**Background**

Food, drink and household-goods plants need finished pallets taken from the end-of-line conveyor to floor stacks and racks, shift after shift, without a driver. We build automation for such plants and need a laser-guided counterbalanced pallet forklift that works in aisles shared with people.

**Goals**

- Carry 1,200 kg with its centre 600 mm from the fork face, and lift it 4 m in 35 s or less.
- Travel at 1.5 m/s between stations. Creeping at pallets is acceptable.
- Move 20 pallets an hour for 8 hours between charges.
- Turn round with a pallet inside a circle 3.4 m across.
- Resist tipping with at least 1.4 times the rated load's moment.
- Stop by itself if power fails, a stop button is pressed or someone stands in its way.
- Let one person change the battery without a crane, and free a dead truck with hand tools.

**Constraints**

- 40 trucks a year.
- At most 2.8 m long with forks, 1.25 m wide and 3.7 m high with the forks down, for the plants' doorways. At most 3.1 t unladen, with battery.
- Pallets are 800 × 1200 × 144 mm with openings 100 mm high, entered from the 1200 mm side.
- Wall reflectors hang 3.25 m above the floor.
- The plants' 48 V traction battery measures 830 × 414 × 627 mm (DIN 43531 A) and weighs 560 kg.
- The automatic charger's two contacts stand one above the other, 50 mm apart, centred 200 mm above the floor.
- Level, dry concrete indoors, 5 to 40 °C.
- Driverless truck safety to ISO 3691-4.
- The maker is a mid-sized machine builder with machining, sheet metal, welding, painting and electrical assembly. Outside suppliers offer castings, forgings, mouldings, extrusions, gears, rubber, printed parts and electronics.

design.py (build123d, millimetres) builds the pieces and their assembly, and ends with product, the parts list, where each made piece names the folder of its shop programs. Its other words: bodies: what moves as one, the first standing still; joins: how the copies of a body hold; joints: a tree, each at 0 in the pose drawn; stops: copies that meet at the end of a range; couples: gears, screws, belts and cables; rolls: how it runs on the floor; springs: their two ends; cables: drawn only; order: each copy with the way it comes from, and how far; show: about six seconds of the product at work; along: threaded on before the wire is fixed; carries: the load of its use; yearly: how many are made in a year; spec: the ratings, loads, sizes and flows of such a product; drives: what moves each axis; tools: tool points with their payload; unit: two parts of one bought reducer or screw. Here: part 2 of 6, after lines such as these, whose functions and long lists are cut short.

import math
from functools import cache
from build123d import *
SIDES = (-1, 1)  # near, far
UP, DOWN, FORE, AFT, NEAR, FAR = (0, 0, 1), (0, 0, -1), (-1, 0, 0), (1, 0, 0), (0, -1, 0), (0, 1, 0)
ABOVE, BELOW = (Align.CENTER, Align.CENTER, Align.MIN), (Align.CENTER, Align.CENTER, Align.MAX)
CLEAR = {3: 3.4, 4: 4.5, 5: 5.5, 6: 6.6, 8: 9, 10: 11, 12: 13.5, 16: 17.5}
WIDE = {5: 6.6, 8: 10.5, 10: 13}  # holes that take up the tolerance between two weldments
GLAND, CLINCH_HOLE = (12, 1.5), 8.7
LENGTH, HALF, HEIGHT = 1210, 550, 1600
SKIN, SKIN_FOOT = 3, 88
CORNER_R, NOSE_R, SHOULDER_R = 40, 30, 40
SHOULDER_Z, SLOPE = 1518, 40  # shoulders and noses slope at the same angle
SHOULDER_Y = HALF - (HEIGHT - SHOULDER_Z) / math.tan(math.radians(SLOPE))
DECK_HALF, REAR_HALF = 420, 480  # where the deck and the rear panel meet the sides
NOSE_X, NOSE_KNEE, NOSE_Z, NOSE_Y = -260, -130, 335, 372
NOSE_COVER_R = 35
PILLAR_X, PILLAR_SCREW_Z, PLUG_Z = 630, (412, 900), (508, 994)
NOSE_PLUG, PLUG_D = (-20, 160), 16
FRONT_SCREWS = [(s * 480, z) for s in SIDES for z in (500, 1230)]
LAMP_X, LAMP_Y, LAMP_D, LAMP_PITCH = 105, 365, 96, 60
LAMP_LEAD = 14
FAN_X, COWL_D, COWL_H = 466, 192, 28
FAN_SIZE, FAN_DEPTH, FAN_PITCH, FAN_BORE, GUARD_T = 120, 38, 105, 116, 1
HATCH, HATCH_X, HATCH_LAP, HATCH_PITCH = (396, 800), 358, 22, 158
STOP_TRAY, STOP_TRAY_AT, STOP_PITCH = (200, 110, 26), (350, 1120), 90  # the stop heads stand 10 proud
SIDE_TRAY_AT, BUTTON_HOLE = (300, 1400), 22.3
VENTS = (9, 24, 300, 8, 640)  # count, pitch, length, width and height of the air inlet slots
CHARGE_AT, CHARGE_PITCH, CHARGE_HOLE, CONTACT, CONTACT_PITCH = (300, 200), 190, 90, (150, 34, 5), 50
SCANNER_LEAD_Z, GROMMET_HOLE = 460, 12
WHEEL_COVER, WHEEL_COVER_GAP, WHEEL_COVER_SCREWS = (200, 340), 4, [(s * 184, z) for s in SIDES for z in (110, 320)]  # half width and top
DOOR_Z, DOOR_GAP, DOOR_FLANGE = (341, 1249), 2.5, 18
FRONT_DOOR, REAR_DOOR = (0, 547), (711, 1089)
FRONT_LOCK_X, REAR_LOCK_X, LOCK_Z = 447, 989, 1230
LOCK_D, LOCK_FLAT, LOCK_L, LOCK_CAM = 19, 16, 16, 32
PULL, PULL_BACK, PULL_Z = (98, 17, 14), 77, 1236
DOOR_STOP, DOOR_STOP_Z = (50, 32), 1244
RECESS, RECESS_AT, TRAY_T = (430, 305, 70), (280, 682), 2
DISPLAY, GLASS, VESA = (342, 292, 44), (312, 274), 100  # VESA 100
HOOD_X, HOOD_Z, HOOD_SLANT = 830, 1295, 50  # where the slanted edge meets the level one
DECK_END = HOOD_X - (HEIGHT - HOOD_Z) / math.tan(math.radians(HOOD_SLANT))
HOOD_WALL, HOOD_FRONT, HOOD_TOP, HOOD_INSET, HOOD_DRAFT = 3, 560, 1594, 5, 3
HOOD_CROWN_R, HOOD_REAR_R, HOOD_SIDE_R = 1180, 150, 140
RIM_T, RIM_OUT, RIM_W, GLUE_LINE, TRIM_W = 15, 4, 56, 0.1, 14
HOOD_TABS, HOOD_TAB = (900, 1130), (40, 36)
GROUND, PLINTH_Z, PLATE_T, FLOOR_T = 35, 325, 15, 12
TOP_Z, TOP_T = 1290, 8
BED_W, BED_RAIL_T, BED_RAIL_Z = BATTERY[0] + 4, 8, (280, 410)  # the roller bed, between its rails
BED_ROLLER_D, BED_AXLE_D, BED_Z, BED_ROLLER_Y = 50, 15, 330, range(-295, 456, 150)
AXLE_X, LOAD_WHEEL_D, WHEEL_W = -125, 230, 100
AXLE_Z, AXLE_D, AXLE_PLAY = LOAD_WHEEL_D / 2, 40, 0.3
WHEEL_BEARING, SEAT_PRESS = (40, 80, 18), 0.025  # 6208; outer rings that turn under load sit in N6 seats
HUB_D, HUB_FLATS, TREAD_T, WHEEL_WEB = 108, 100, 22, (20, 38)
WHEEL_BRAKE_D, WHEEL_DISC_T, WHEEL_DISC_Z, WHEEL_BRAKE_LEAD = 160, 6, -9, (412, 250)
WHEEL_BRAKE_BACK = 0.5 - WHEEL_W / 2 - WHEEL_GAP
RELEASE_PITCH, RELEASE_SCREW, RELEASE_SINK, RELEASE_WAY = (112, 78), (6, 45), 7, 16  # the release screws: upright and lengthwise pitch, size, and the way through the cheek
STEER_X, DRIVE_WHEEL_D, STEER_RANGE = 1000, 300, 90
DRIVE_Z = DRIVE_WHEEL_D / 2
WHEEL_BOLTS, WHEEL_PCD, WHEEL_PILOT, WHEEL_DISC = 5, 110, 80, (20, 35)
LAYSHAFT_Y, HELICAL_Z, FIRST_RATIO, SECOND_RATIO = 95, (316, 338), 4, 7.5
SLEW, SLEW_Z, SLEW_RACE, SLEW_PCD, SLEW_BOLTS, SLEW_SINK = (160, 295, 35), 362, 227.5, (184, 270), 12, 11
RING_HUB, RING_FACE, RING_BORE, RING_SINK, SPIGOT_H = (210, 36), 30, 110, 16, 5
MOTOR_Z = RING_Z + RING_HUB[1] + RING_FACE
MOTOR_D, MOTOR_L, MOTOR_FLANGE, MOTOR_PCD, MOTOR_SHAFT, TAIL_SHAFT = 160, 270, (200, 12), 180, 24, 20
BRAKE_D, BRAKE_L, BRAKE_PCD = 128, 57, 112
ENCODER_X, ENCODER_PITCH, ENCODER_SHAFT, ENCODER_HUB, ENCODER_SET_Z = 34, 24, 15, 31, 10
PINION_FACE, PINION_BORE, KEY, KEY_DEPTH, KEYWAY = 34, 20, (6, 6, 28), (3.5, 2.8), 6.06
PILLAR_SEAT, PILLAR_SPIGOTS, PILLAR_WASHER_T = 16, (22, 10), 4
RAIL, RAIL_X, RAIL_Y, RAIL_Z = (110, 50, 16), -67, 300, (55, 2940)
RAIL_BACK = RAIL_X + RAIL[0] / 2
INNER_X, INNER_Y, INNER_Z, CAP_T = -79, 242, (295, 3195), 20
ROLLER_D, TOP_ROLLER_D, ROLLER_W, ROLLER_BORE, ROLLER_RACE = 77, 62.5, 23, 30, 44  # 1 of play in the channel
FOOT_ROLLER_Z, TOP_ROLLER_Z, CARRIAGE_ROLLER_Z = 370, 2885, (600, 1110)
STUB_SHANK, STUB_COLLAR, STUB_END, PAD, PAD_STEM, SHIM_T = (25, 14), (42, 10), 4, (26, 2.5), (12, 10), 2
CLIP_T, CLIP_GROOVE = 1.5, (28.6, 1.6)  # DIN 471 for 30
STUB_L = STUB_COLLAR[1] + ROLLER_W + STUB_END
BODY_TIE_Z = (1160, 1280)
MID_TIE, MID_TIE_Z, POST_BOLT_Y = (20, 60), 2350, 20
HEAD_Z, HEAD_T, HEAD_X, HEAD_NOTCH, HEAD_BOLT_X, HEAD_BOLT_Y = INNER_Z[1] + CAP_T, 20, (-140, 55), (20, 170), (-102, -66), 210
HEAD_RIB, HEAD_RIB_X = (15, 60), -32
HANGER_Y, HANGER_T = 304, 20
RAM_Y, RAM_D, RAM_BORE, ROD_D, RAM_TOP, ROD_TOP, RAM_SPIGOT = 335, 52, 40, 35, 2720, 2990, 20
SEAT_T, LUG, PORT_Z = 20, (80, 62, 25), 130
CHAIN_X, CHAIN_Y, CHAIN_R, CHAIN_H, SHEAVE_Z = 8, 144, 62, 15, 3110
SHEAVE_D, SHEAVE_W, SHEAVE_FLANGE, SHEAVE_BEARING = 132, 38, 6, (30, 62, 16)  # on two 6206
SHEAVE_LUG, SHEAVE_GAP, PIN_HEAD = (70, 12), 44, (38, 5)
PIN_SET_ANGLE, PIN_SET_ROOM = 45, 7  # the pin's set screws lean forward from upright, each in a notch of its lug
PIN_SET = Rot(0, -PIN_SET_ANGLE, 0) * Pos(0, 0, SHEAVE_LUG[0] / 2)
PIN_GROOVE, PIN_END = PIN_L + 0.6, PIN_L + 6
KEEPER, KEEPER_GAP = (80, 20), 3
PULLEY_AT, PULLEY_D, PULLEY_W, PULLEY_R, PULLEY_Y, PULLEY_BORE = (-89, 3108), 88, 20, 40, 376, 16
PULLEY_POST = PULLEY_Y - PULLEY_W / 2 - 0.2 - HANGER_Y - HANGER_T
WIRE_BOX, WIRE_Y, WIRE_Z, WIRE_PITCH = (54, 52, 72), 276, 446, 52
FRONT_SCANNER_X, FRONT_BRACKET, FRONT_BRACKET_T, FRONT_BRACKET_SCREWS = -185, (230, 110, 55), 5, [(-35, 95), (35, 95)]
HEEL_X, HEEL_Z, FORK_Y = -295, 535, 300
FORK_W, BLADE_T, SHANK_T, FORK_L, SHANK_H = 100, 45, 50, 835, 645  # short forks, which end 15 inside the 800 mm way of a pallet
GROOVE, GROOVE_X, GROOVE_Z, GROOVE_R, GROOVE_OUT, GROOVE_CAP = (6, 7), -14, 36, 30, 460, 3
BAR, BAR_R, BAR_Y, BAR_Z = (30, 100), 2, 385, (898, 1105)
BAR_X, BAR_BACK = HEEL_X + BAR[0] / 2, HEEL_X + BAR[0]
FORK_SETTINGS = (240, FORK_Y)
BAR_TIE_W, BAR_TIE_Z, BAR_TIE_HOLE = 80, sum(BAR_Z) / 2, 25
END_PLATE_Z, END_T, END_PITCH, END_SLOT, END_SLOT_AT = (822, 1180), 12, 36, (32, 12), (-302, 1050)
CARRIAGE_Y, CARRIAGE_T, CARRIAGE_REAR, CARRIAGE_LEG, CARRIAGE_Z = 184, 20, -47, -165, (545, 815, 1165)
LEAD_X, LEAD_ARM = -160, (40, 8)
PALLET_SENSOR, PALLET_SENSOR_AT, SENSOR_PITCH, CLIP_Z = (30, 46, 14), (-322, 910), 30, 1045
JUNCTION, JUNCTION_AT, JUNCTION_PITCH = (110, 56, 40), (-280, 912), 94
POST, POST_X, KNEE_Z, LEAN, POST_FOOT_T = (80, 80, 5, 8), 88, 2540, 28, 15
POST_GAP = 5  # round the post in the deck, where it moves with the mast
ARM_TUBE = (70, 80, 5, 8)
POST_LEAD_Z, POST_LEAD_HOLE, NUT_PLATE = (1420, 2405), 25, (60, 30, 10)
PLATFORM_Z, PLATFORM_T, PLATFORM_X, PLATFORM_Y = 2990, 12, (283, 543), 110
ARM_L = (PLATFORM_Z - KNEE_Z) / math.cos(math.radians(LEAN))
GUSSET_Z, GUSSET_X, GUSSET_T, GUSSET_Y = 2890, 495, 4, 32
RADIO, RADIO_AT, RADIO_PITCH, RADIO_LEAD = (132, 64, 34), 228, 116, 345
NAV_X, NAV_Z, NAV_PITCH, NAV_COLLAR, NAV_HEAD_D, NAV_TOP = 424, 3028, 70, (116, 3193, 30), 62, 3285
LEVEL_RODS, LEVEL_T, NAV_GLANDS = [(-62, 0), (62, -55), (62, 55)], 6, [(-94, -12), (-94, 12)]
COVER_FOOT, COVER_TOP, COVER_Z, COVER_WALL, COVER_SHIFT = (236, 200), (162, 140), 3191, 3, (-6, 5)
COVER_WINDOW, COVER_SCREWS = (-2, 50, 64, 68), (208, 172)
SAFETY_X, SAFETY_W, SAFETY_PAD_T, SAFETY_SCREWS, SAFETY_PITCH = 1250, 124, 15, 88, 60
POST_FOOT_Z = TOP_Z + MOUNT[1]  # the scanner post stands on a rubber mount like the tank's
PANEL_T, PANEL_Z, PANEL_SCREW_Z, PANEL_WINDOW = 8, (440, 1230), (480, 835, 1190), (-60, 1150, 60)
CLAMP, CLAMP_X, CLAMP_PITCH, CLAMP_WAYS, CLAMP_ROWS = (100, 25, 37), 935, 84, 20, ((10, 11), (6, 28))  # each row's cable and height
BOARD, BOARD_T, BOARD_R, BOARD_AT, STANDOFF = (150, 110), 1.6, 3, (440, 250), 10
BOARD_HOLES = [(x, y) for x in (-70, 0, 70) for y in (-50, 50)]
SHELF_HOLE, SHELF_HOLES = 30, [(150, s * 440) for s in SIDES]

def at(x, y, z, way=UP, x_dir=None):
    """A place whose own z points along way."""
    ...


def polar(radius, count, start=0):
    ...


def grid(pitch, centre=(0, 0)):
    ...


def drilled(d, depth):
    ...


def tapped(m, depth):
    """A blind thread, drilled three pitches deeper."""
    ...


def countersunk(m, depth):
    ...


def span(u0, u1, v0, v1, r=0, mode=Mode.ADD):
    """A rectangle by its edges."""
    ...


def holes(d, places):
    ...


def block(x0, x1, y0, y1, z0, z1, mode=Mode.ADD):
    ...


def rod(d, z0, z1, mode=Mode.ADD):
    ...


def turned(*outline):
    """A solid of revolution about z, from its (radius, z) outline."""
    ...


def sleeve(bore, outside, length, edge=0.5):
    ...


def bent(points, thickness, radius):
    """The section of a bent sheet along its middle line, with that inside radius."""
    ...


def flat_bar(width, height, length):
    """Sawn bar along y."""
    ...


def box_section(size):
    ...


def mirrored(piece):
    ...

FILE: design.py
def make_head_plate():
    half = HANGER_Y + HANGER_T + 6
    with BuildPart() as plate:
        with BuildSketch() as outline:
            span(*HEAD_X, -half, half)
            span(HEAD_NOTCH[0], HEAD_X[1], -HEAD_NOTCH[1], HEAD_NOTCH[1], mode=Mode.SUBTRACT)
            fillet(outline.vertices(), 12)
            holes(CLEAR[12], [(x, s * HEAD_BOLT_Y) for s in SIDES for x in HEAD_BOLT_X])
        extrude(amount=HEAD_T)
    return plate.part


def make_head_rib():
    return flat_bar(*HEAD_RIB, 2 * (HANGER_Y + HANGER_T))


def make_hanger():
    with BuildPart() as plate:
        with BuildSketch(Plane.XZ):
            span(-LUG[0] / 2, LUG[0] / 2, ROD_TOP + LUG[2], HEAD_Z)
            holes(8, [(PULLEY_AT[0] - RAIL_X, PULLEY_AT[1])])
        extrude(amount=HANGER_T / 2, both=True)
    return plate.part


def make_sheave_lug():
    """The set screw comes from above and presses the pin into the eye's seat, which carries the chain's pull."""
    width, thick = SHEAVE_LUG
    with BuildPart() as lug:
        with BuildSketch(Plane.XZ):
            Circle(width / 2)
            span(-width / 2, width / 2, 0, HEAD_Z - SHEAVE_Z)
            holes(SHEAVE_BEARING[0] + 0.3, [(0, 0)])
            with Locations(Rot(0, 0, PIN_SET_ANGLE) * Pos(PIN_SET_ROOM, width / 2)):
                RectangleRounded(width, width, 3, align=(Align.MAX, Align.MIN), mode=Mode.SUBTRACT)
        extrude(amount=thick / 2, both=True)
        with Locations(PIN_SET):
            drilled(6, width / 2)
    return lug.part


def make_chain_keeper():
    """About the sheave's axis. It stands so close over the chain that a slack one can't climb the flanges."""
    wide, thick = KEEPER
    with BuildPart() as keeper:
        with BuildSketch(Plane.XZ):
            span(-wide / 2, wide / 2, CHAIN_R, HEAD_Z - SHEAVE_Z)
            Circle(CHAIN_R + CHAIN_H / 2 + KEEPER_GAP, mode=Mode.SUBTRACT)
        extrude(amount=thick / 2, both=True)
    return keeper.part


def make_chain_sheave():
    """Two bearings go in from +z, against the shoulder."""
    half, seat, tread = SHEAVE_W / 2, (SHEAVE_BEARING[1] - SEAT_PRESS) / 2, CHAIN_R - CHAIN_H / 2
    rim, inside = SHEAVE_D / 2, half - SHEAVE_FLANGE
    return turned((seat - 3, -half), (rim - 1, -half), (rim, 1 - half), (rim, -inside), (tread, -inside), (tread, inside), (rim, inside), (rim, half - 1),
                  (rim - 1, half), (seat + 1, half), (seat, half - 1), (seat, -SHEAVE_BEARING[2]), (seat - 3, -SHEAVE_BEARING[2]))


def clip_end(groove, end):
    """The end of a 30 mm seat with its circlip groove."""
    r, root = ROLLER_BORE / 2 - 0.01, CLIP_GROOVE[0] / 2
    return [(r, groove), (root, groove), (root, groove + CLIP_GROOVE[1]), (r, groove + CLIP_GROOVE[1]), (r, end - 0.5), (r - 0.5, end)]


def make_sheave_pin():
    """z = 0 is under the head."""
    head, high = PIN_HEAD
    return turned((0, -high), (head / 2 - 1, -high), (head / 2, 1 - high), (head / 2, 0), (ROLLER_BORE / 2 - 0.01, 0), *clip_end(PIN_GROOVE, PIN_END), (0, PIN_END))


def make_sheave_spacer():
    return sleeve(SHEAVE_BEARING[0] + 0.3, 38, SHEAVE_GAP / 2 - SHEAVE_BEARING[2] - 0.3)


def make_roller_stub():
    """z = 0 lies on the rail or cheek; the shank is plug welded from behind."""
    (shank, deep), (collar, high) = STUB_SHANK, STUB_COLLAR
    with BuildPart() as stub:
        add(turned((0, -deep), (shank / 2 - 1.05, -deep), (shank / 2 - 0.05, 1 - deep), (shank / 2 - 0.05, 0), (collar / 2, 0), (collar / 2, high),
                   (ROLLER_BORE / 2 - 0.01, high), *clip_end(high + ROLLER_W, STUB_L), (0, STUB_L)))
        with Locations((0, 0, STUB_L)):
            drilled(PAD_STEM[0], PAD_STEM[1] + 2)
    return stub.part


def make_thrust_pad():
    """Acetal button in the stub's end. It takes side thrust on the rail's web, which also keeps it in."""
    (head, high), (stem, long) = PAD, PAD_STEM
    r = stem / 2 + 0.045
    return turned((0, -long), (r - 0.5, -long), (r, 1 - long), (r, 0), (head / 2, 0), (head / 2, high - 1), (head / 2 - 1, high), (0, high))


def make_lead_pulley():
    half, rim = PULLEY_W / 2, PULLEY_D / 2
    return turned((PULLEY_BORE / 2, -half), (rim - 1, -half), (rim, 1 - half), (rim, -4), (PULLEY_R - 3.5, -4), (PULLEY_R - 3.5, 4), (rim, 4),
                  (rim, half - 1), (rim - 1, half), (PULLEY_BORE / 2, half))


def make_pulley_post():
    top, r = PULLEY_POST + PULLEY_W + 0.4, PULLEY_BORE / 2 - 0.08
    return turned((CLEAR[8] / 2, 0), (12, 0), (12.5, 0.5), (12.5, PULLEY_POST), (r, PULLEY_POST), (r, top - 0.5), (r - 0.5, top), (CLEAR[8] / 2, top))


def make_scanner_bracket():
    """Bent at the foot tie's front face, x = 0."""
    long, wide, high = FRONT_BRACKET
    t = FRONT_BRACKET_T
    with BuildPart() as bracket:
        with BuildSketch(Plane.XZ):
            add(bent([(-long, t / 2), (-t / 2, t / 2), (-t / 2, high)], t, 6))
        extrude(amount=wide / 2, both=True)
        with Locations(*[at(0, y, z - RAIL_Z[0], AFT) for y, z in FRONT_BRACKET_SCREWS]):
            drilled(CLEAR[8], t)
        with Locations(*[(x, y, t) for x, y in grid((0, SAFETY_PITCH), (FRONT_SCANNER_X - RAIL_BACK, 0))]):
            drilled(CLEAR[6], t)
    return bracket.part


# ---------------------------------------------------------------- Carriage

def carriage_bar():
    with BuildPart() as bar:
        add(flat_bar(*BAR, 2 * BAR_Y))
        fillet(bar.edges().filter_by(Axis.Y), BAR_R)
    return bar.part


def make_upper_bar():
    with BuildPart() as bar:
        add(carriage_bar())
        with Locations(*[(0, s * y, BAR[1] / 2) for s in SIDES for y in FORK_SETTINGS]):
            tapped(10, 24)
    return bar.part


def make_lower_bar():
    with BuildPart() as bar:
        add(carriage_bar())
        with Locations(*[at(BAR[0] / 2, y, z - BAR_Z[0], AFT) for y, z in grid((JUNCTION_PITCH, 0), JUNCTION_AT)]):
            tapped(5, 10)
    return bar.part


def make_bar_tie():
    """Butt welded between the bars' ends and ground flush. It closes the frame, so that the forks' pull on one bar and push on the other meet in it.

    The end plate is screwed to it alone, and so takes none of that load. The hole passes a tip sensor's lead.
    """
    with BuildPart() as tie:
        add(flat_bar(BAR[0], BAR_Z[1] - BAR_Z[0] - BAR[1], BAR_TIE_W))
        with Locations(at(BAR[0] / 2, 0, 0, AFT)):
            drilled(BAR_TIE_HOLE, BAR[0])
        with Locations(*[at(0, BAR_TIE_W / 2, z, FAR) for _, z in grid((0, END_PITCH))]):
            tapped(10, 22)
    return tie.part


def make_carriage_cheek():
    low, waist, top = CARRIAGE_Z
    with BuildPart() as cheek:
        with BuildSketch(Plane.XZ) as outline:
            Polygon((BAR_BACK, waist), (CARRIAGE_LEG, waist), (CARRIAGE_LEG, low), (CARRIAGE_REAR, low), (CARRIAGE_REAR, top), (BAR_BACK, top), align=None)
            fillet([v for v in outline.vertices() if abs(v.X - CARRIAGE_LEG) < 1], 20)
            holes(STUB_SHANK[0], [(INNER_X, z) for z in CARRIAGE_ROLLER_Z])
            with Locations((BAR_BACK, HEEL_Z + GROOVE_OUT)):
                SlotCenterToCenter(JUNCTION[2], 20, mode=Mode.SUBTRACT)
        extrude(amount=CARRIAGE_T / 2, both=True)
    return cheek.part


def make_lead_arm():
    """Takes the height sensor's wire and the carriage's lead."""
    with BuildPart() as arm:
        with BuildSketch():
            span(-LEAD_ARM[0] / 2, LEAD_ARM[0] / 2, -PULLEY_Y - 16, CARRIAGE_T - CARRIAGE_Y, 4)
            holes(GLAND[0], [(0, -PULLEY_Y)])
            holes(4, [(0, -WIRE_Y)])
        extrude(amount=LEAD_ARM[1])
    return arm.part


def end_plate(sensor):
    """Outer face on y = 0, toward -y."""
    with BuildPart() as plate:
        with BuildSketch(Plane.XZ):
            span(HEEL_X - SHANK_T, BAR_BACK, *END_PLATE_Z, 4)
            if sensor:
                holes(4, grid((0, SENSOR_PITCH), PALLET_SENSOR_AT))
                with Locations(END_SLOT_AT):
                    SlotOverall(*END_SLOT, rotation=90, mode=Mode.SUBTRACT)
        extrude(amount=-END_T)
        with Locations(*[at(x, 0, z, NEAR) for x, z in grid((0, END_PITCH), (BAR_X, BAR_TIE_Z))]):
            countersunk(10, END_T)
    return plate.part


def make_near_end_plate():
    return end_plate(True)


def make_far_end_plate():
    return mirrored(end_plate(False))


# ---------------------------------------------------------------- Scanner post

def slant(z, angle):
    """A saw cut through (0, 0, z) that rises toward +x."""
    return Plane((0, 0, z), z_dir=(-math.sin(math.radians(angle)), 0, math.cos(math.radians(angle))))


def make_post():
    """Screwed to the middle tie. Its foot stands on rubber, so that it follows the mast and takes none of the chains' pull."""
    foot = POST_FOOT_Z + POST_FOOT_T
    with BuildPart() as post:
        extrude(box_section(POST), amount=KNEE_Z - foot)
        with Locations(*[at(-POST[0] / 2, y, MID_TIE_Z - foot, FORE) for y in (-POST_BOLT_Y, 0, POST_BOLT_Y)]):
            drilled(WIDE[10], POST[2])  # the nut plate is plug welded through the middle one
        with Locations(at(POST[0] / 2, 0, POST_LEAD_Z[0] - foot, AFT)):
            drilled(POST_LEAD_HOLE, POST[2])
        with Locations(at(-POST[0] / 2, -POST_BOLT_Y, POST_LEAD_Z[1] - foot, FORE)):
            drilled(GROMMET_HOLE, POST[2])
    return post.part


def make_post_nut_plate():
    with BuildPart() as plate:
        with BuildSketch():
            RectangleRounded(*NUT_PLATE[:2], 3)
            holes(10, grid((2 * POST_BOLT_Y, 0)))
        extrude(amount=NUT_PLATE[2])
    return plate.part


def make_post_foot():
    with BuildPart() as foot:
        with BuildSketch():
            RectangleRounded(POST[0], POST[1], POST[3])
            holes(8, [(0, 0)])
        extrude(amount=POST_FOOT_T)
    return foot.part


def make_scanner_arm():
    """Both ends lie level when it leans."""
    deep, _, wall, _ = ARM_TUBE
    with BuildPart() as arm:
        with BuildSketch(Plane.XY.offset(-deep)):
            add(box_section(ARM_TUBE))
        extrude(amount=ARM_L + 2 * deep)
        split(bisect_by=slant(0, LEAN))
        split(bisect_by=slant(ARM_L, LEAN), keep=Keep.BOTTOM)
        with Locations(*[at(-deep / 2, 0, RADIO_AT + s * RADIO_PITCH / 2, FORE) for s in SIDES]):
            drilled(5, wall)
        with Locations(at(-deep / 2, 0, RADIO_LEAD, FORE)):
            drilled(GROMMET_HOLE, wall)
    return arm.part


def gusset_corners():
    """On the arm's rear face, at the platform's underside, and at the far end."""
    rear = lambda z: POST_X + ARM_TUBE[0] / 2 / math.cos(math.radians(LEAN)) + (z - KNEE_Z) * math.tan(math.radians(LEAN))
    return (rear(GUSSET_Z), GUSSET_Z), (rear(PLATFORM_Z), PLATFORM_Z), (GUSSET_X, PLATFORM_Z)


def make_gusset():
    low, corner, end = gusset_corners()
    with BuildPart() as gusset:
        with BuildSketch(Plane.XZ):
            Polygon(*[(x - corner[0], z - corner[1]) for x, z in (low, end, corner)], align=None)
        extrude(amount=GUSSET_T / 2, both=True)
    return gusset.part


def make_gusset_strip():
    """Closes the gap between the two gussets."""
    low, _, end = gusset_corners()
    with BuildPart() as strip:
        Box(round(math.dist(low, end)) - 16, 2 * (GUSSET_Y - GUSSET_T), GUSSET_T, align=ABOVE)
    return strip.part


def make_platform():
    with BuildPart() as plate:
        with BuildSketch():
            span(PLATFORM_X[0] - NAV_X, PLATFORM_X[1] - NAV_X, -PLATFORM_Y, PLATFORM_Y, 10)
            holes(GLAND[0], NAV_GLANDS)
            holes(6, LEVEL_RODS)
            holes(CLEAR[4], grid(COVER_SCREWS, (COVER_SHIFT[0], 0)))
        extrude(amount=PLATFORM_T)
    return plate.part


def make_levelling_plate():
    with BuildPart() as plate:
        with BuildSketch():
            RectangleRounded(148, 134, 10)
            holes(CLEAR[6], LEVEL_RODS + grid((NAV_PITCH, NAV_PITCH)))
        extrude(amount=LEVEL_T)
    return plate.part


def cover_form(wall):
    high = COVER_Z - PLATFORM_Z - PLATFORM_T
    with BuildPart() as form:
        for size, shift, z in ((COVER_FOOT, COVER_SHIFT[0], 0), (COVER_TOP, COVER_SHIFT[1], high - wall)):
            with BuildSketch(Plane.XY.offset(z)):
                with Locations((shift, 0)):
                    RectangleRounded(size[0] - 2 * wall, size[1] - 2 * wall, 12 - wall)
        loft(ruled=True)
    return form.part


def make_scanner_cover():
    x, z, wide, high = COVER_WINDOW
    with BuildPart() as bosses:
        with Locations(*grid(COVER_SCREWS, (COVER_SHIFT[0], 0))):
            Box(24, 24, 16, align=ABOVE)
        add(cover_form(COVER_WALL / 2), mode=Mode.INTERSECT)
    with BuildPart() as cover:
        add(cover_form(0))
        add(cover_form(COVER_WALL), mode=Mode.SUBTRACT)
        add(bosses.part)
        with Locations(*[at(*spot, 0, DOWN) for spot in grid(COVER_SCREWS, (COVER_SHIFT[0], 0))]):
            drilled(3.2, 16)
        rod(NAV_COLLAR[0] + 4, 100, 200, Mode.SUBTRACT)
        with BuildSketch(Plane.XZ):
            span(x - wide / 2, x + wide / 2, z - high / 2, z + high / 2, 4)
        extrude(amount=COVER_FOOT[1], mode=Mode.SUBTRACT)
    return cover.part


# ---------------------------------------------------------------- Shell

def hood_plane(shift=0):
    """The slanted cut for the hood; its z points to the rear."""
    a = math.radians(HOOD_SLANT)
    return Plane((HOOD_X, 0, HOOD_Z), x_dir=FAR, z_dir=(math.sin(a), 0, math.cos(a))).offset(shift)


def body_section(grow, foot):
    """The body across x, from the height foot up, grown on all sides."""
    ease = grow * math.tan(math.radians((90 - SLOPE) / 2)), grow * math.tan(math.radians(SLOPE / 2))
    half = [(HALF + grow, foot), (HALF + grow, SHOULDER_Z + ease[0]), (SHOULDER_Y + ease[1], HEIGHT + grow)]
    with BuildSketch() as section:
        Polygon(*half, *[(-y, z) for y, z in half[::-1]], align=None)
        fillet([v for v in section.vertices() if v.Y > foot + 1], SHOULDER_R + grow)
    return section.sketch


def body_form(grow, foot):
    with BuildPart() as form:
        with BuildSketch(Plane.YZ):
            add(body_section(grow, foot))
        extrude(amount=LENGTH)
    return form.part


@cache
def side_panel():
    """The near side: nose, door openings, shoulder and rear corner in one sheet."""
    seam = SHOULDER_Z - 40
    low, high = DOOR_Z[0] - DOOR_GAP, DOOR_Z[1] + DOOR_GAP
    front, rear, middle = NOSE_X + NOSE_R, LENGTH - CORNER_R, SKIN / 2 - HALF
    slope, slant_x = math.tan(math.radians(SLOPE)), HOOD_X - (seam - HOOD_Z) / math.tan(math.radians(HOOD_SLANT))
    with BuildPart() as shoulder:
        add(body_form(0, seam))
        split(bisect_by=hood_plane(), keep=Keep.BOTTOM)
        split(bisect_by=Plane.XZ.offset(DECK_HALF))
    with BuildPart() as nose:
        block(NOSE_X, 0, -HALF, -NOSE_Y, SKIN_FOOT, NOSE_Z)
        fillet(nose.edges().filter_by(Axis.Z).group_by(Axis.X)[0].sort_by(Axis.Y)[0], NOSE_R)
        split(bisect_by=slant(NOSE_Z - NOSE_KNEE * slope, SLOPE), keep=Keep.BOTTOM)
    outside = [f for f in shoulder.faces() if abs(f.normal_at().X) < 0.01 and f.normal_at().Y < 0.01 and f.normal_at().Z > -0.01]
    outside += [f for f in nose.faces() if abs(f.normal_at().Z) < 0.01 and f.normal_at().X < -0.01]
    with BuildPart() as side:
        with BuildSketch(Plane.XZ.offset(HALF)):
            Polygon((front, SKIN_FOOT), (rear, SKIN_FOOT), (rear, HOOD_Z), (HOOD_X, HOOD_Z), (slant_x, seam), (0, seam), (0, high), (FRONT_DOOR[1] + DOOR_GAP, high),
                    (FRONT_DOOR[1] + DOOR_GAP, low), (0, low), (0, NOSE_Z), (NOSE_KNEE, NOSE_Z), (front, NOSE_Z + (front - NOSE_KNEE) * slope), align=None)
            span(REAR_DOOR[0] - DOOR_GAP, REAR_DOOR[1] + DOOR_GAP, low, high, mode=Mode.SUBTRACT)
            holes(WIDE[10], [(PILLAR_X, z) for z in PILLAR_SCREW_Z])
            holes(PLUG_D, [(PILLAR_X, z) for z in PLUG_Z] + [NOSE_PLUG])
        extrude(amount=-SKIN)
        for face in outside:
            thicken(face, amount=-SKIN)
        with BuildSketch(Plane.XY.offset(SKIN_FOOT)):
            add(bent([(rear - 5, middle), (LENGTH - SKIN / 2, middle), (LENGTH - SKIN / 2, -REAR_HALF)], SKIN, CORNER_R - SKIN))
        extrude(amount=HOOD_Z - SKIN_FOOT, dir=UP)
    return side.part


def make_near_side_panel():
    return side_panel()


def make_far_side_panel():
    with BuildPart() as side:
        add(mirrored(side_panel()))
        with BuildSketch(Plane.XZ.offset(-HALF)):
            with Locations(SIDE_TRAY_AT):
                RectangleRounded(STOP_TRAY[0] - 2, STOP_TRAY[1] - 2, 5)
            with Locations(CHARGE_AT):
                Circle(CHARGE_HOLE / 2)
                with GridLocations(CHARGE_PITCH, 0, 2, 1):
                    Circle(CLINCH_HOLE / 2)
        extrude(amount=SKIN, mode=Mode.SUBTRACT)
    return side.part


def make_front_panel():
    with BuildPart() as panel:
        with BuildSketch(Plane.YZ):
            add(body_section(-SKIN, NOSE_Z))
            span(-RAIL_Y - 4, RAIL_Y + 4, BODY_TIE_Z[0] - 4, BODY_TIE_Z[1] + 4, 3, Mode.SUBTRACT)
            holes(WIDE[8], FRONT_SCREWS)
        extrude(amount=SKIN)
    return panel.part


def lamp_screws():
    return [spot for s in SIDES for spot in grid((LAMP_PITCH, 0), (LAMP_X, s * LAMP_Y))]


def hatch_screws():
    return [(HATCH_X + i * HATCH_PITCH, s * (HATCH[1] - HATCH_LAP) / 2) for s in SIDES for i in (-1, 0, 1)]


def make_deck():
    with BuildPart() as deck:
        with BuildSketch():
            span(0, DECK_END, -DECK_HALF, DECK_HALF)
            with Locations((POST_X, 0)):
                RectangleRounded(POST[0] + 2 * POST_GAP, POST[1] + 2 * POST_GAP, POST[3] + POST_GAP, mode=Mode.SUBTRACT)
            holes(CLEAR[5], lamp_screws())
            holes(LAMP_LEAD, [(LAMP_X, s * LAMP_Y) for s in SIDES])
            with Locations((HATCH_X, 0)):
                RectangleRounded(HATCH[0] - 2 * HATCH_LAP, HATCH[1] - 2 * HATCH_LAP, 10, mode=Mode.SUBTRACT)
            holes(CLINCH_HOLE, hatch_screws())
        extrude(amount=SKIN)
    return deck.part


def make_deck_hatch():
    """Over the control units; the fan comes off with it."""
    with BuildPart() as hatch:
        with BuildSketch():
            with Locations((HATCH_X, 0)):
                RectangleRounded(*HATCH, 10)
            holes(CLEAR[6], hatch_screws())
            holes(FAN_BORE, [(FAN_X, 0)])
            holes(CLEAR[4], grid((FAN_PITCH, FAN_PITCH), (FAN_X, 0)))
        extrude(amount=SKIN)
    return hatch.part


def make_rear_panel():
    count, pitch, long, wide, z = VENTS
    half, top = (size + WHEEL_COVER_GAP for size in WHEEL_COVER)
    with BuildPart() as panel:
        with BuildSketch(Plane.YZ):
            span(-REAR_HALF, REAR_HALF, SKIN_FOOT, HOOD_Z)
            span(-half, half, 0, top, 10, Mode.SUBTRACT)
            with Locations(*[(s * STOP_TRAY_AT[0], STOP_TRAY_AT[1]) for s in SIDES]):
                RectangleRounded(STOP_TRAY[0] - 2, STOP_TRAY[1] - 2, 5, mode=Mode.SUBTRACT)
            with Locations((0, z)):
                with GridLocations(long + 60, pitch, 2, count):
                    SlotOverall(long, wide, mode=Mode.SUBTRACT)
            holes(GROMMET_HOLE, [(0, SCANNER_LEAD_Z)])
        extrude(amount=SKIN)
    return panel.part


def make_near_nose_cover():
    """Top and slope of a nose, about its middle; it is welded corner to corner into the side panel."""
    drop, wide = math.tan(math.radians(SLOPE)), HALF - SKIN - NOSE_Y
    knee, top, tip = NOSE_KNEE + SKIN / 2 * math.tan(math.radians(SLOPE / 2)), NOSE_Z - SKIN / 2, NOSE_X + 1.5 * SKIN
    with BuildPart() as cover:
        with BuildSketch(Plane.XZ):
            add(bent([(SKIN - 1, top), (knee, top), (tip, top + (tip - knee) * drop)], SKIN, SKIN))
        extrude(amount=wide / 2, both=True)
        fillet(cover.edges().sort_by(lambda e: math.dist(tuple(e.center()), (tip, -wide / 2, top + (tip - knee) * drop)))[0], NOSE_COVER_R)
    return cover.part


def make_far_nose_cover():
    return mirrored(make_near_nose_cover())


def tray(size):
    """A folded tray with welded corners: its rim on z = 0, its floor below; size is the room inside."""
    long, wide, deep = size
    t = TRAY_T
    with BuildPart() as folded:
        for plane, across, along in ((Plane.XZ, long, wide), (Plane.YZ, wide, long)):
            with BuildSketch(plane):
                edge, floor = (across + t) / 2, -deep - t / 2
                add(bent([(-edge, 0), (-edge, floor), (edge, floor), (edge, 0)], t, t))
            extrude(amount=along / 2 - t - 0.5, both=True)
    return folded.part


def make_screen_tray():
    with BuildPart() as folded:
        add(tray(RECESS))
        with Locations((0, 0, -RECESS[2])):
            with GridLocations(VESA, VESA, 2, 2):
                drilled(CLEAR[4], TRAY_T)
            with Locations((-VESA, VESA)):
                drilled(20, TRAY_T)
    return folded.part


def make_stop_tray():
    with BuildPart() as folded:
        add(tray(STOP_TRAY))
        with Locations(*[(s * STOP_PITCH / 2, 0, -STOP_TRAY[2]) for s in SIDES]):
            drilled(BUTTON_HOLE, TRAY_T)
    return folded.part


def door(edges, lock_x, flanged_hinge_side, window=False):
    """A near door with its outside on y = 0."""
    x0, x1, middle = edges[0] + SKIN / 2, edges[1] - SKIN / 2, SKIN / 2
    line = [(x0, DOOR_FLANGE), (x0, middle)] if flanged_hinge_side else [(edges[0], middle)]
    with BuildPart() as leaf:
        with BuildSketch(Plane.XY.offset(DOOR_Z[0])):
            add(bent(line + [(x1, middle), (x1, DOOR_FLANGE)], SKIN, SKIN))
        extrude(amount=DOOR_Z[1] - DOOR_Z[0], dir=UP)
        with BuildSketch(Plane.XZ):
            with Locations((lock_x, LOCK_Z)):
                Circle(LOCK_D / 2 + 0.2)
                Rectangle(LOCK_FLAT + 0.4, 2 * LOCK_D, mode=Mode.INTERSECT)
            with Locations((lock_x - PULL_BACK, PULL_Z)):
                Rectangle(PULL[0] + 0.4, PULL[1] + 0.4)
            if window:
                with Locations(RECESS_AT):
                    RectangleRounded(RECESS[0] - 2, RECESS[1] - 2, 3)
        extrude(amount=-SKIN, mode=Mode.SUBTRACT)
    return leaf.part


def make_screen_door():
    return door(FRONT_DOOR, FRONT_LOCK_X, False, window=True)


def make_battery_door():
    return mirrored(door(FRONT_DOOR, FRONT_LOCK_X, False))


def make_near_service_door():
    return door(REAR_DOOR, REAR_LOCK_X, True)


def make_far_service_door():
    return mirrored(make_near_service_door())


def make_door_stop():
    """The door shuts against its front, and the lock's cam goes behind it."""
    with BuildPart() as stop:
        with BuildSketch(Plane.XZ):
            span(-DOOR_STOP[0] / 2, DOOR_STOP[0] / 2, 0, DOOR_STOP[1], 2)
        extrude(amount=SKIN / 2, both=True)
    return stop.part


def make_hood_tab():
    with BuildPart() as tab:
        with BuildSketch():
            Rectangle(*HOOD_TAB)
            holes(CLEAR[5], [(0, 0)])
        extrude(amount=SKIN)
    return tab.part


@cache
def hood_form(wall, front=HOOD_FRONT - 40, foot=HOOD_Z - 10):
    """The hood as a solid, smaller all round by wall, and run on past its trimmed edges."""
    lean, rim = math.tan(math.radians(HOOD_DRAFT)), HOOD_Z + RIM_T
    rear = lambda z: LENGTH - HOOD_INSET - wall - (z - rim) * lean
    with BuildPart() as form:
        with BuildSketch(Plane.XZ) as profile:
            with Locations((HOOD_FRONT, HOOD_TOP - HOOD_CROWN_R)):
                Circle(HOOD_CROWN_R - wall)
            Polygon((front, foot), (rear(foot), foot), (rear(HEIGHT), HEIGHT), (front, HEIGHT), align=None, mode=Mode.INTERSECT)
            fillet(profile.vertices().sort_by(Axis.X)[-2], HOOD_REAR_R - wall)
        extrude(amount=HALF, both=True)
        for s in SIDES:
            split(bisect_by=Plane((0, s * (HALF - HOOD_INSET - wall), rim), z_dir=(0, -s, -lean)))
        fillet([e for e in form.edges() if abs(e.center().Y) > DECK_HALF and e.center().Z > foot + 1 and e.center().X > front + 1], HOOD_SIDE_R - wall)
    return form.part


def make_hood():
    """Its front tucks under the deck and between the sides."""
    with BuildPart() as hood:
        add(hood_form(0))
        add(hood_form(HOOD_WALL), mode=Mode.SUBTRACT)
        split(bisect_by=Plane.XY.offset(HOOD_Z + RIM_T + GLUE_LINE))
        split(bisect_by=Plane.YZ.offset(HOOD_FRONT))
    return hood.part


def hood_screws():
    return [(x, s * (HALF - SKIN - HOOD_TAB[1] / 2)) for s in SIDES for x in HOOD_TABS]


def make_hood_rim():
    """Glued under the hood; it lies on the shell's edge and takes the screws."""
    half, rear = HALF + RIM_OUT, LENGTH + RIM_OUT
    with BuildPart() as rim:
        with BuildSketch():
            span(0, rear, -half, half, CORNER_R + RIM_OUT)
            span(0, rear - RIM_W, RIM_W - half, half - RIM_W, HOOD_SIDE_R - 30, Mode.SUBTRACT)
            span(-1, HOOD_X + 8, -half, half, mode=Mode.SUBTRACT)
        extrude(amount=RIM_T)
        with Locations(*[at(x, y, 0, DOWN) for x, y in hood_screws()]):
            drilled(3.8, RIM_T - 3)
    return rim.part


def make_fan_cowl():
    """A low lid on four legs; the air leaves under its rim."""
    gap, wall, edge = 8, 3, 18
    with BuildPart() as cowl:
        rod(COWL_D, gap, COWL_H)
        fillet(cowl.edges().group_by(Axis.Z)[-1], edge)
        offset(amount=-wall, openings=cowl.faces().sort_by(Axis.Z)[0])
        with GridLocations(FAN_PITCH, FAN_PITCH, 2, 2):
            rod(11, 0, COWL_H - wall / 2)
            rod(3.2, 0, 16, Mode.SUBTRACT)
    return cowl.part


def make_interface_board():
    with BuildPart() as board:
        with BuildSketch():
            RectangleRounded(*BOARD, BOARD_R)
            holes(3.2, BOARD_HOLES)
        extrude(amount=BOARD_T)
    return board.part

# ---------------------------------------------------------------- Bought: fasteners

HEADS = {"ISO4762": {3: (5.5, 3), 4: (7, 4), 5: (8.5, 5), 6: (10, 6), 8: (13, 8), 10: (16, 10), 12: (18, 12)},
         "ISO7380": {4: (7.6, 2.2), 5: (9.5, 2.75), 6: (10.5, 3.3), 8: (14, 4.4), 10: (17.5, 5.5)},
         "ISO7045": {3: (5.6, 2.4)}, "TAPPING": {4.2: (8, 3.1), 4.8: (9.5, 3.7)}, "ISO4017": {8: (13, 5.3), 10: (16, 6.4), 12: (18, 7.5), 16: (24, 10)}}
NUTS = {6: (10, 5.2), 8: (13, 6.8), 12: (18, 10.8), 16: (24, 14.8)}
WASHERS = {12: (13, 24, 2.5)}


def hexagon(flats, z0, z1):
    with BuildSketch(Plane.XY.offset(z0)) as section:
        RegularPolygon(flats / 2, 6, major_radius=False)
    return section.sketch, z1 - z0


@cache
def make_fastener(standard):
    """A screw, nut, washer, rod, dowel or O-ring by its standard's name."""
    kind, size = standard.split()
    m, length = [float(v) for v in (size.lstrip("M") + "x0").split("x")[:2]]
    with BuildPart() as part:
        if kind in ("ISO4032", "ISO4035"):
            extrude(*hexagon(NUTS[m][0], 0, NUTS[m][1] if kind == "ISO4032" else m / 2))
            Hole(m / 2)
        elif kind == "ORING":
            Torus((m + length) / 2, length / 2)
        elif kind == "CLINCH":
            rod(11, 0, 4)
            rod(CLINCH_HOLE, -0.9, 0)
            Hole(m / 2)
        elif kind == "ISO7089":
            add(sleeve(*WASHERS[m], 0))
        elif kind == "ISO2338":
            rod(m, 0, length)
            chamfer(part.edges().filter_by(GeomType.CIRCLE), 0.8)
        else:
            rod(m, -length, 0)
            chamfer(part.edges().group_by(Axis.Z)[0], 0.6)
            top = 0
            if kind == "ISO10642":
                Cone(m / 2, 1.12 * m - 0.02, 0.62 * m - 0.02, align=BELOW)
            elif kind == "ISO4017":
                extrude(*hexagon(HEADS[kind][m][0], 0, HEADS[kind][m][1]))
            elif kind in HEADS:
                head, top = HEADS[kind][m]
                rod(head, 0, top)
                fillet(part.edges().group_by(Axis.Z)[-1], top * (0.1 if kind == "ISO4762" else 0.8))
            if kind not in ("ISO4017", "ROD"):
                extrude(*hexagon((0.8 if kind == "ISO4762" else 0.5) * m, top - 0.45 * m, top), mode=Mode.SUBTRACT)
    return part.part


def make_circlip():
    inner = CLIP_GROOVE[0] / 2
    with BuildPart() as clip:
        with BuildSketch():
            with Locations((0, 0.7)):
                Circle(inner + 2.8)
            span(-6, 6, -inner - 4.4, -inner / 2, 1.5)
            Circle(inner, mode=Mode.SUBTRACT)
            span(-2.1, 2.1, -2 * inner, 0, mode=Mode.SUBTRACT)
            holes(2, grid((8.2, 0), (0, -inner - 2.2)))
        extrude(amount=CLIP_T)
    return clip.part


def make_pinion_key():
    with BuildPart() as key:
        with BuildSketch():
            SlotOverall(KEY[2], KEY[0])
        extrude(amount=KEY[1])
    return key.part


def make_pinion_washer():
    return sleeve(6.4, 28, 3, 0)


def make_pulley_washer():
    return sleeve(8.4, 24, 2, 0)


def make_pillar_washer():
    return sleeve(10.5, 28, PILLAR_WASHER_T, 0)


def make_pad_shim():
    return sleeve(PAD_STEM[0] + 0.3, PAD[0], SHIM_T, 0)


def make_standoff():
    with BuildPart() as standoff:
        extrude(*hexagon(5.5, 0, STANDOFF))
        rod(3, -6, 0)
        rod(3, STANDOFF - 6, STANDOFF, Mode.SUBTRACT)
    return standoff.part


def make_hole_plug():
    r = PLUG_D / 2
    with BuildPart() as plug:
        add(turned((0, 1.2), (r + 1, 1.2), (r + 2, 0), (r - 0.1, 0), (r - 0.1, -SKIN), (r + 0.35, -SKIN - 0.5), (r - 0.6, -9), (r - 1.2, -9), (r - 1.2, 0), (0, 0)))
        with PolarLocations(r, 6):
            block(-4, 4, -0.9, 0.9, -9, -0.8, Mode.SUBTRACT)  # slots between the fingers
    return plug.part


# Hole, bore, wall and grams.
GROMMETS = {"Grommet": (GROMMET_HOLE, 8, SKIN, 1), "Long grommet": (GROMMET_HOLE, 8, POST[2], 1), "Post grommet": (POST_LEAD_HOLE, 20, POST[2], 2),
            "Shelf grommet": (SHELF_HOLE, 24, TOP_T, 4), "Panel grommet": (PANEL_WINDOW[2], 52, PANEL_T, 11)}


def grommet(name):
    hole, bore, wall, _ = GROMMETS[name]
    r, inside = hole / 2, bore / 2
    return turned((inside, 2), (r + 2, 2), (r + 2, 0), (r, 0), (r, -wall), (r + 1.2, -wall), (r, -wall - 2), (inside, -wall - 2))


def make_grommet():
    return grommet("Grommet")


def make_long_grommet():
    return grommet("Long grommet")


def make_post_grommet():
    return grommet("Post grommet")


def make_shelf_grommet():
    return grommet("Shelf grommet")


def make_panel_grommet():
    return grommet("Panel grommet")


def make_cable_gland():
    with BuildPart() as gland:
        rod(14, 4.6, 19)
        fillet(gland.edges().group_by(Axis.Z)[-1], 3)
        extrude(*hexagon(14, 0, 4.6))
        extrude(*hexagon(14, 7, 13))
        rod(GLAND[0], -6, 0)
        Hole(3.25)
    return gland.part


def make_cable_clamp():
    with BuildPart() as clamp:
        Box(*CLAMP, align=ABOVE)
        with GridLocations(CLAMP_PITCH, 0, 2, 1):
            Hole(CLEAR[6] / 2)
        for d, z in CLAMP_ROWS:
            with Locations(*[at(i * CLAMP_WAYS, CLAMP[1] / 2, z, FAR) for i in (-1, 0, 1)]):
                drilled(d, CLAMP[1])
    return clamp.part


def make_wire_end():
    with BuildPart() as end:
        extrude(*hexagon(7, 0, 4))
        rod(4, -6, 0)
        rod(4, 4, 16)
    return end.part


# ---------------------------------------------------------------- Bought: wheels and bearings

def inner_ring(bore, outside, width, race=None):
    return sleeve(bore, race or bore + 0.35 * (outside - bore), width, 0.3)


def outer_ring(bore, outside, width, race=None, edge=1):
    return sleeve((race or bore + 0.35 * (outside - bore)) + 0.2, outside, width, edge)


def make_wheel_bearing_inner():
    return inner_ring(*WHEEL_BEARING)


def make_wheel_bearing_outer():
    return outer_ring(*WHEEL_BEARING)


def make_sheave_bearing_inner():
    return inner_ring(*SHEAVE_BEARING)


def make_sheave_bearing_outer():
    return outer_ring(*SHEAVE_BEARING)


def make_roller_inner():
    return inner_ring(ROLLER_BORE, ROLLER_D, ROLLER_W, ROLLER_RACE)


def make_roller_tyre():
    return outer_ring(ROLLER_BORE, ROLLER_D, ROLLER_W, ROLLER_RACE, 2)


def make_top_roller_inner():
    return make_roller_inner()


def make_top_roller_tyre():
    return outer_ring(ROLLER_BORE, TOP_ROLLER_D, ROLLER_W, ROLLER_RACE, 2)


def tread(diameter):
    with BuildPart() as tyre:
        Cylinder(diameter / 2, WHEEL_W)
        fillet(tyre.edges().filter_by(GeomType.CIRCLE), 6)
        Hole(diameter / 2 - TREAD_T)
    return tyre.part


def make_load_tread():
    return tread(LOAD_WHEEL_D)


def hub_section():
    with BuildSketch(Plane.XY.offset(-WHEEL_W / 2)) as section:
        Circle(HUB_D / 2)
        Rectangle(HUB_FLATS, HUB_D, mode=Mode.INTERSECT)
    return section.sketch


def make_load_wheel():
    """z points outboard. The brake lies in the dish on the inboard side, and the hub's two flats turn its disc."""
    rim, half, hub, (back, face) = LOAD_WHEEL_D / 2 - TREAD_T, WHEEL_W / 2, HUB_D / 2, WHEEL_WEB
    with BuildPart() as wheel:
        add(turned((0, back), (rim - 10, back), (rim - 10, -half), (rim, -half), (rim, half), (rim - 10, half), (rim - 14, face), (hub + 4, face), (hub, half), (0, half)))
        extrude(hub_section(), amount=half + back)
        Hole(WHEEL_BEARING[1] / 2 - 5)
        for s in SIDES:
            rod(WHEEL_BEARING[1] - SEAT_PRESS, s * (half - WHEEL_BEARING[2]), s * half, Mode.SUBTRACT)
    return wheel.part


def make_wheel_brake_body():
    """Flange, coil, springs and armature, drawn released. Its boss spaces the wheel, and two prongs in the cheek's slot take the torque."""
    r, inside, face, back = WHEEL_BRAKE_D / 2, HUB_D / 2 + 4, -WHEEL_W / 2, WHEEL_BRAKE_BACK
    bore, top, (m, long) = AXLE_D / 2 + 0.15, WHEEL_DISC_Z + WHEEL_DISC_T + 8, RELEASE_SCREW
    with BuildPart() as brake:
        add(turned((bore, back), (r, back), (r, top), (inside, top), (inside, face - 2), (25, face - 2), (25, face), (bore, face)))
        rod(WHEEL_BRAKE_D - 8, WHEEL_DISC_Z - 0.3, WHEEL_DISC_Z + WHEEL_DISC_T + 0.3, Mode.SUBTRACT)
        for s in SIDES:
            block(r / 2, r - 6, s * AXLE_D / 4, s * AXLE_D / 2, back - PLATE_T + 1, back)
        with Locations(*[at(x, y, back, DOWN) for x, y in grid(RELEASE_PITCH)]):
            drilled(CLEAR[10], RELEASE_SINK)
            drilled(CLEAR[m], RELEASE_SINK + long - m)
            drilled(m, WHEEL_DISC_Z - back)
    return brake.part


def make_release_screw():
    """Comes in its brake, backed off. Turned in, the pair draws the armature off the disc, and the wheel runs free without power."""
    return make_fastener("ISO4762 M{}x{}".format(*RELEASE_SCREW))


def make_wheel_brake_disc():
    """A lined disc on its carrier."""
    with BuildPart() as disc:
        rod(HUB_D + 6, WHEEL_DISC_Z - 5, WHEEL_DISC_Z + WHEEL_DISC_T + 5)
        rod(WHEEL_BRAKE_D - 10, WHEEL_DISC_Z, WHEEL_DISC_Z + WHEEL_DISC_T)
        extrude(hub_section(), amount=WHEEL_W, mode=Mode.SUBTRACT)
    return disc.part


def make_battery_roller_axle():
    with BuildPart() as axle:
        Cylinder(BED_AXLE_D / 2, BED_W)
        for s in SIDES:
            rod(22, s * (BED_W / 2 - 4), s * BED_W / 2)
        with Locations(*[at(0, 0, s * BED_W / 2, (0, 0, s)) for s in SIDES]):
            drilled(8, 16)
    return axle.part


def make_battery_roller():
    """A steel tube with a ball bearing in each end."""
    r, bore, half = BED_ROLLER_D / 2, BED_AXLE_D / 2 + 0.05, BED_W / 2 - 4.2
    end = [(r - 2.5, half - 14), (bore, half - 14), (bore, half), (r - 1, half), (r, half - 1)]
    return turned(*end, *[(x, -z) for x, z in end[::-1]])


def make_drive_tread():
    return tread(DRIVE_WHEEL_D)


def make_drive_wheel():
    rim, half = DRIVE_WHEEL_D / 2 - TREAD_T, WHEEL_W / 2
    with BuildPart() as wheel:
        add(turned((WHEEL_PILOT / 2, WHEEL_DISC[0]), (rim - 14, WHEEL_DISC[0]), (rim - 10, -half), (rim, -half), (rim, half), (rim - 12, half),
                   (rim - 14, WHEEL_DISC[1]), (WHEEL_PILOT / 2, WHEEL_DISC[1])))
        with PolarLocations(WHEEL_PCD / 2, WHEEL_BOLTS):
            Hole(CLEAR[12] / 2)
    return wheel.part


def make_slewing_inner():
    race, middle = SLEW_RACE / 2, SLEW[2] / 2
    with BuildPart() as ring:
        add(turned((SLEW[0] / 2, 0), (race - 0.25, 0), (race - 0.25, middle - 10), (race + 9.75, middle), (race - 0.25, middle + 10), (race - 0.25, SLEW[2]), (SLEW[0] / 2, SLEW[2])))
        with PolarLocations(SLEW_PCD[0] / 2, SLEW_BOLTS):
            Hole(CLEAR[10] / 2)
    return ring.part


def make_slewing_outer():
    race, middle, rim = SLEW_RACE / 2, SLEW[2] / 2, SLEW[1] / 2
    with BuildPart() as ring:
        add(turned((race + 0.25, 0), (rim - 1, 0), (rim, 1), (rim, SLEW[2] - 1), (rim - 1, SLEW[2]), (race + 0.25, SLEW[2]),
                   (race + 0.25, middle + 9.6), (race + 9.85, middle), (race + 0.25, middle - 9.6)))
        with Locations(*[at(x, y, 0, DOWN) for x, y in polar(SLEW_PCD[1] / 2, SLEW_BOLTS)]):
            drilled(CLEAR[10], SLEW[2])
            drilled(17.5, SLEW_SINK)
    return ring.part


# ---------------------------------------------------------------- Bought: drive unit. Its gears are drawn to their pitch circles

def gear_sizes():
    """Pitch diameters of the helical pinion and wheel, and of the bevel pinion and crown wheel."""
    pinion, bevel = 2 * LAYSHAFT_Y / (1 + FIRST_RATIO), 22
    return pinion, pinion * FIRST_RATIO, bevel, bevel * SECOND_RATIO


def make_gearbox_case():
    """About the steering axis, from the floor; the wheel is on its -y side."""
    pinion, wheel, bevel, crown = gear_sizes()
    inner, outer = WHEEL_W / 2 + 8, 146
    with BuildPart() as case:
        with BuildSketch(Plane.XY.offset(HELICAL_Z[0] - 8)):
            Circle(RING_HUB[0] / 2 + 3)
            with Locations((0, LAYSHAFT_Y)):
                Circle(wheel / 2 + 7)
        extrude(amount=SLEW_Z - HELICAL_Z[0] + 2)
        rod(RING_HUB[0], SLEW_Z - 6, SLEW_Z)
        rod(SLEW[0], SLEW_Z, SLEW_Z + SPIGOT_H)
        with BuildSketch(Plane.XZ.offset(-inner)):
            with Locations((0, DRIVE_Z)):
                Circle(crown / 2 + 9)
            span(-52, 52, DRIVE_Z, HELICAL_Z[0] - 8)
        extrude(amount=inner - outer)
        fillet(case.edges().filter_by(GeomType.CIRCLE).filter_by(lambda e: abs(e.center().Y - outer) < 1e-3 and e.center().Z < HELICAL_Z[0] - 20), 4)
        with Locations(*[(x, y, SLEW_Z) for x, y in polar(SLEW_PCD[0] / 2, SLEW_BOLTS)]):
            drilled(10, 19)
        rod(pinion + 0.2, HELICAL_Z[0] - 0.1, SLEW_Z + SPIGOT_H, Mode.SUBTRACT)
        with Locations((0, LAYSHAFT_Y)):
            rod(wheel + 1, HELICAL_Z[0] - 0.1, HELICAL_Z[1] + 0.1, Mode.SUBTRACT)
            rod(bevel + 0.2, DRIVE_Z + 55, HELICAL_Z[0], Mode.SUBTRACT)
        with Locations(at(0, 0, DRIVE_Z, FAR)):
            rod(60.2, inner, outer - 8, Mode.SUBTRACT)
            rod(crown + 1, LAYSHAFT_Y - bevel / 2 - 15.1, LAYSHAFT_Y - bevel / 2 + 0.1, Mode.SUBTRACT)
    return case.part


def drive_flat(shaft, z0, z1, grow=0):
    """A shaft's section with its flat, and its height."""
    with BuildSketch(Plane.XY.offset(z0)) as section:
        Circle(shaft / 2 + grow)
        span(shaft / 2 - 2.5 + grow, shaft, -shaft, shaft, mode=Mode.SUBTRACT)
    return section.sketch, z1 - z0


def make_gearbox_input():
    with BuildPart() as shaft:
        rod(gear_sizes()[0] - 0.2, HELICAL_Z[0], MOTOR_Z - 10)
        extrude(*drive_flat(MOTOR_SHAFT, MOTOR_Z - 52, MOTOR_Z), mode=Mode.SUBTRACT)
    return shaft.part


def make_gearbox_layshaft():
    _, wheel, bevel, _ = gear_sizes()
    with BuildPart() as shaft:
        rod(wheel - 0.2, *HELICAL_Z)
        rod(bevel, DRIVE_Z + 56, HELICAL_Z[0])
    return shaft.part


def make_gearbox_output():
    """z runs along the wheel's axle from the wheel's middle."""
    _, _, bevel, crown = gear_sizes()
    face = LAYSHAFT_Y - bevel / 2
    with BuildPart() as shaft:
        rod(WHEEL_PILOT - 0.05, WHEEL_DISC[0] + 4, WHEEL_DISC[1])
        rod(WHEEL_PCD + 30, WHEEL_DISC[1], WHEEL_W / 2 + 6)
        with PolarLocations(WHEEL_PCD / 2, WHEEL_BOLTS):
            Hole(6)
        rod(60, WHEEL_W / 2, 137)
        rod(crown, face - 15, face - 0.2)
    return shaft.part


def make_traction_stator():
    flange, thick = MOTOR_FLANGE
    with BuildPart() as motor:
        rod(RING_BORE - 0.03, -4, 0)
        rod(flange, 0, thick)
        rod(MOTOR_D - 14, thick, MOTOR_L)
        with BuildSketch(Plane.XY.offset(40)):
            with PolarLocations(MOTOR_D / 2 - 5, 24, 7.5):
                Rectangle(10, 4)
        extrude(amount=MOTOR_L - 70)
        block(MOTOR_D / 2 - 16, MOTOR_D / 2 + 40, -45, 45, MOTOR_L - 100, MOTOR_L - 10)  # terminal box
        with PolarLocations(MOTOR_PCD / 2, 4, 45):
            rod(CLEAR[8], 0, thick, Mode.SUBTRACT)
        with Locations(*[(x, y, MOTOR_L) for x, y in polar(BRAKE_PCD / 2, 3, 60)]):
            drilled(6, 16)
        rod(30.1, -4, MOTOR_L, Mode.SUBTRACT)
        rod(91, 34.9, MOTOR_L - 34.9, Mode.SUBTRACT)
    return motor.part


def make_traction_rotor():
    with BuildPart() as rotor:
        extrude(*drive_flat(MOTOR_SHAFT, -50, -10))
        rod(30, -10, MOTOR_L)
        rod(90, 35, MOTOR_L - 35)
        extrude(*drive_flat(TAIL_SHAFT, MOTOR_L, MOTOR_L + BRAKE_L + 2))
        rod(ENCODER_SHAFT, MOTOR_L + BRAKE_L, MOTOR_L + BRAKE_L + 16)
    return rotor.part


def make_brake_body():
    """Flange, spacers, armature, coil and hand release; drawn released, with 0.6 of air at the disc."""
    yoke = BRAKE_D / 2 + 6
    with BuildPart() as brake:
        rod(BRAKE_D, 0, 9)
        rod(BRAKE_D, 18, BRAKE_L)
        chamfer(brake.edges().group_by(Axis.Z)[-1], 2)
        with PolarLocations(BRAKE_PCD / 2, 3, 60):
            rod(10, 9, 18)
            rod(6.4, 0, BRAKE_L, Mode.SUBTRACT)
        rod(35, 0, BRAKE_L, Mode.SUBTRACT)
        with Locations(*[(x, y, BRAKE_L) for x, y in grid((0, ENCODER_PITCH), (ENCODER_X, 0))]):
            drilled(4, 10)
        with BuildSketch(Plane.XY.offset(22)):
            Circle(yoke + 4)
            Circle(yoke - 4, mode=Mode.SUBTRACT)
            span(-BRAKE_D, BRAKE_D, 5, BRAKE_D, mode=Mode.SUBTRACT)
            for s in SIDES:
                span(s * (yoke - 8), s * yoke, -4, 4)
        extrude(amount=10)
        with Locations((0, -yoke)):
            rod(7, 30, BRAKE_L + 40)
            rod(16, BRAKE_L + 40, BRAKE_L + 60)
    return brake.part


def make_brake_disc():
    with BuildPart() as disc:
        rod(96, 9.3, 17.7)
        rod(34, 9.3, 29)
        extrude(*drive_flat(TAIL_SHAFT, 0, BRAKE_L), mode=Mode.SUBTRACT)
    return disc.part


def make_encoder_ring():
    """Its hub has a set screw, so that it comes off by hand for a change of brake."""
    with BuildPart() as ring:
        rod(41, 0, 6)
        rod(ENCODER_HUB, 6, 14)
        Hole(ENCODER_SHAFT / 2 + 0.02)
        with Locations(at(-ENCODER_HUB / 2, 0, ENCODER_SET_Z, FORE)):
            drilled(4, ENCODER_HUB / 2)
    return ring.part


def make_encoder_reader():
    with BuildPart() as reader:
        Box(26, 36, 14, align=ABOVE)
        with GridLocations(0, ENCODER_PITCH, 1, 2):
            Hole(CLEAR[4] / 2)
    return reader.part
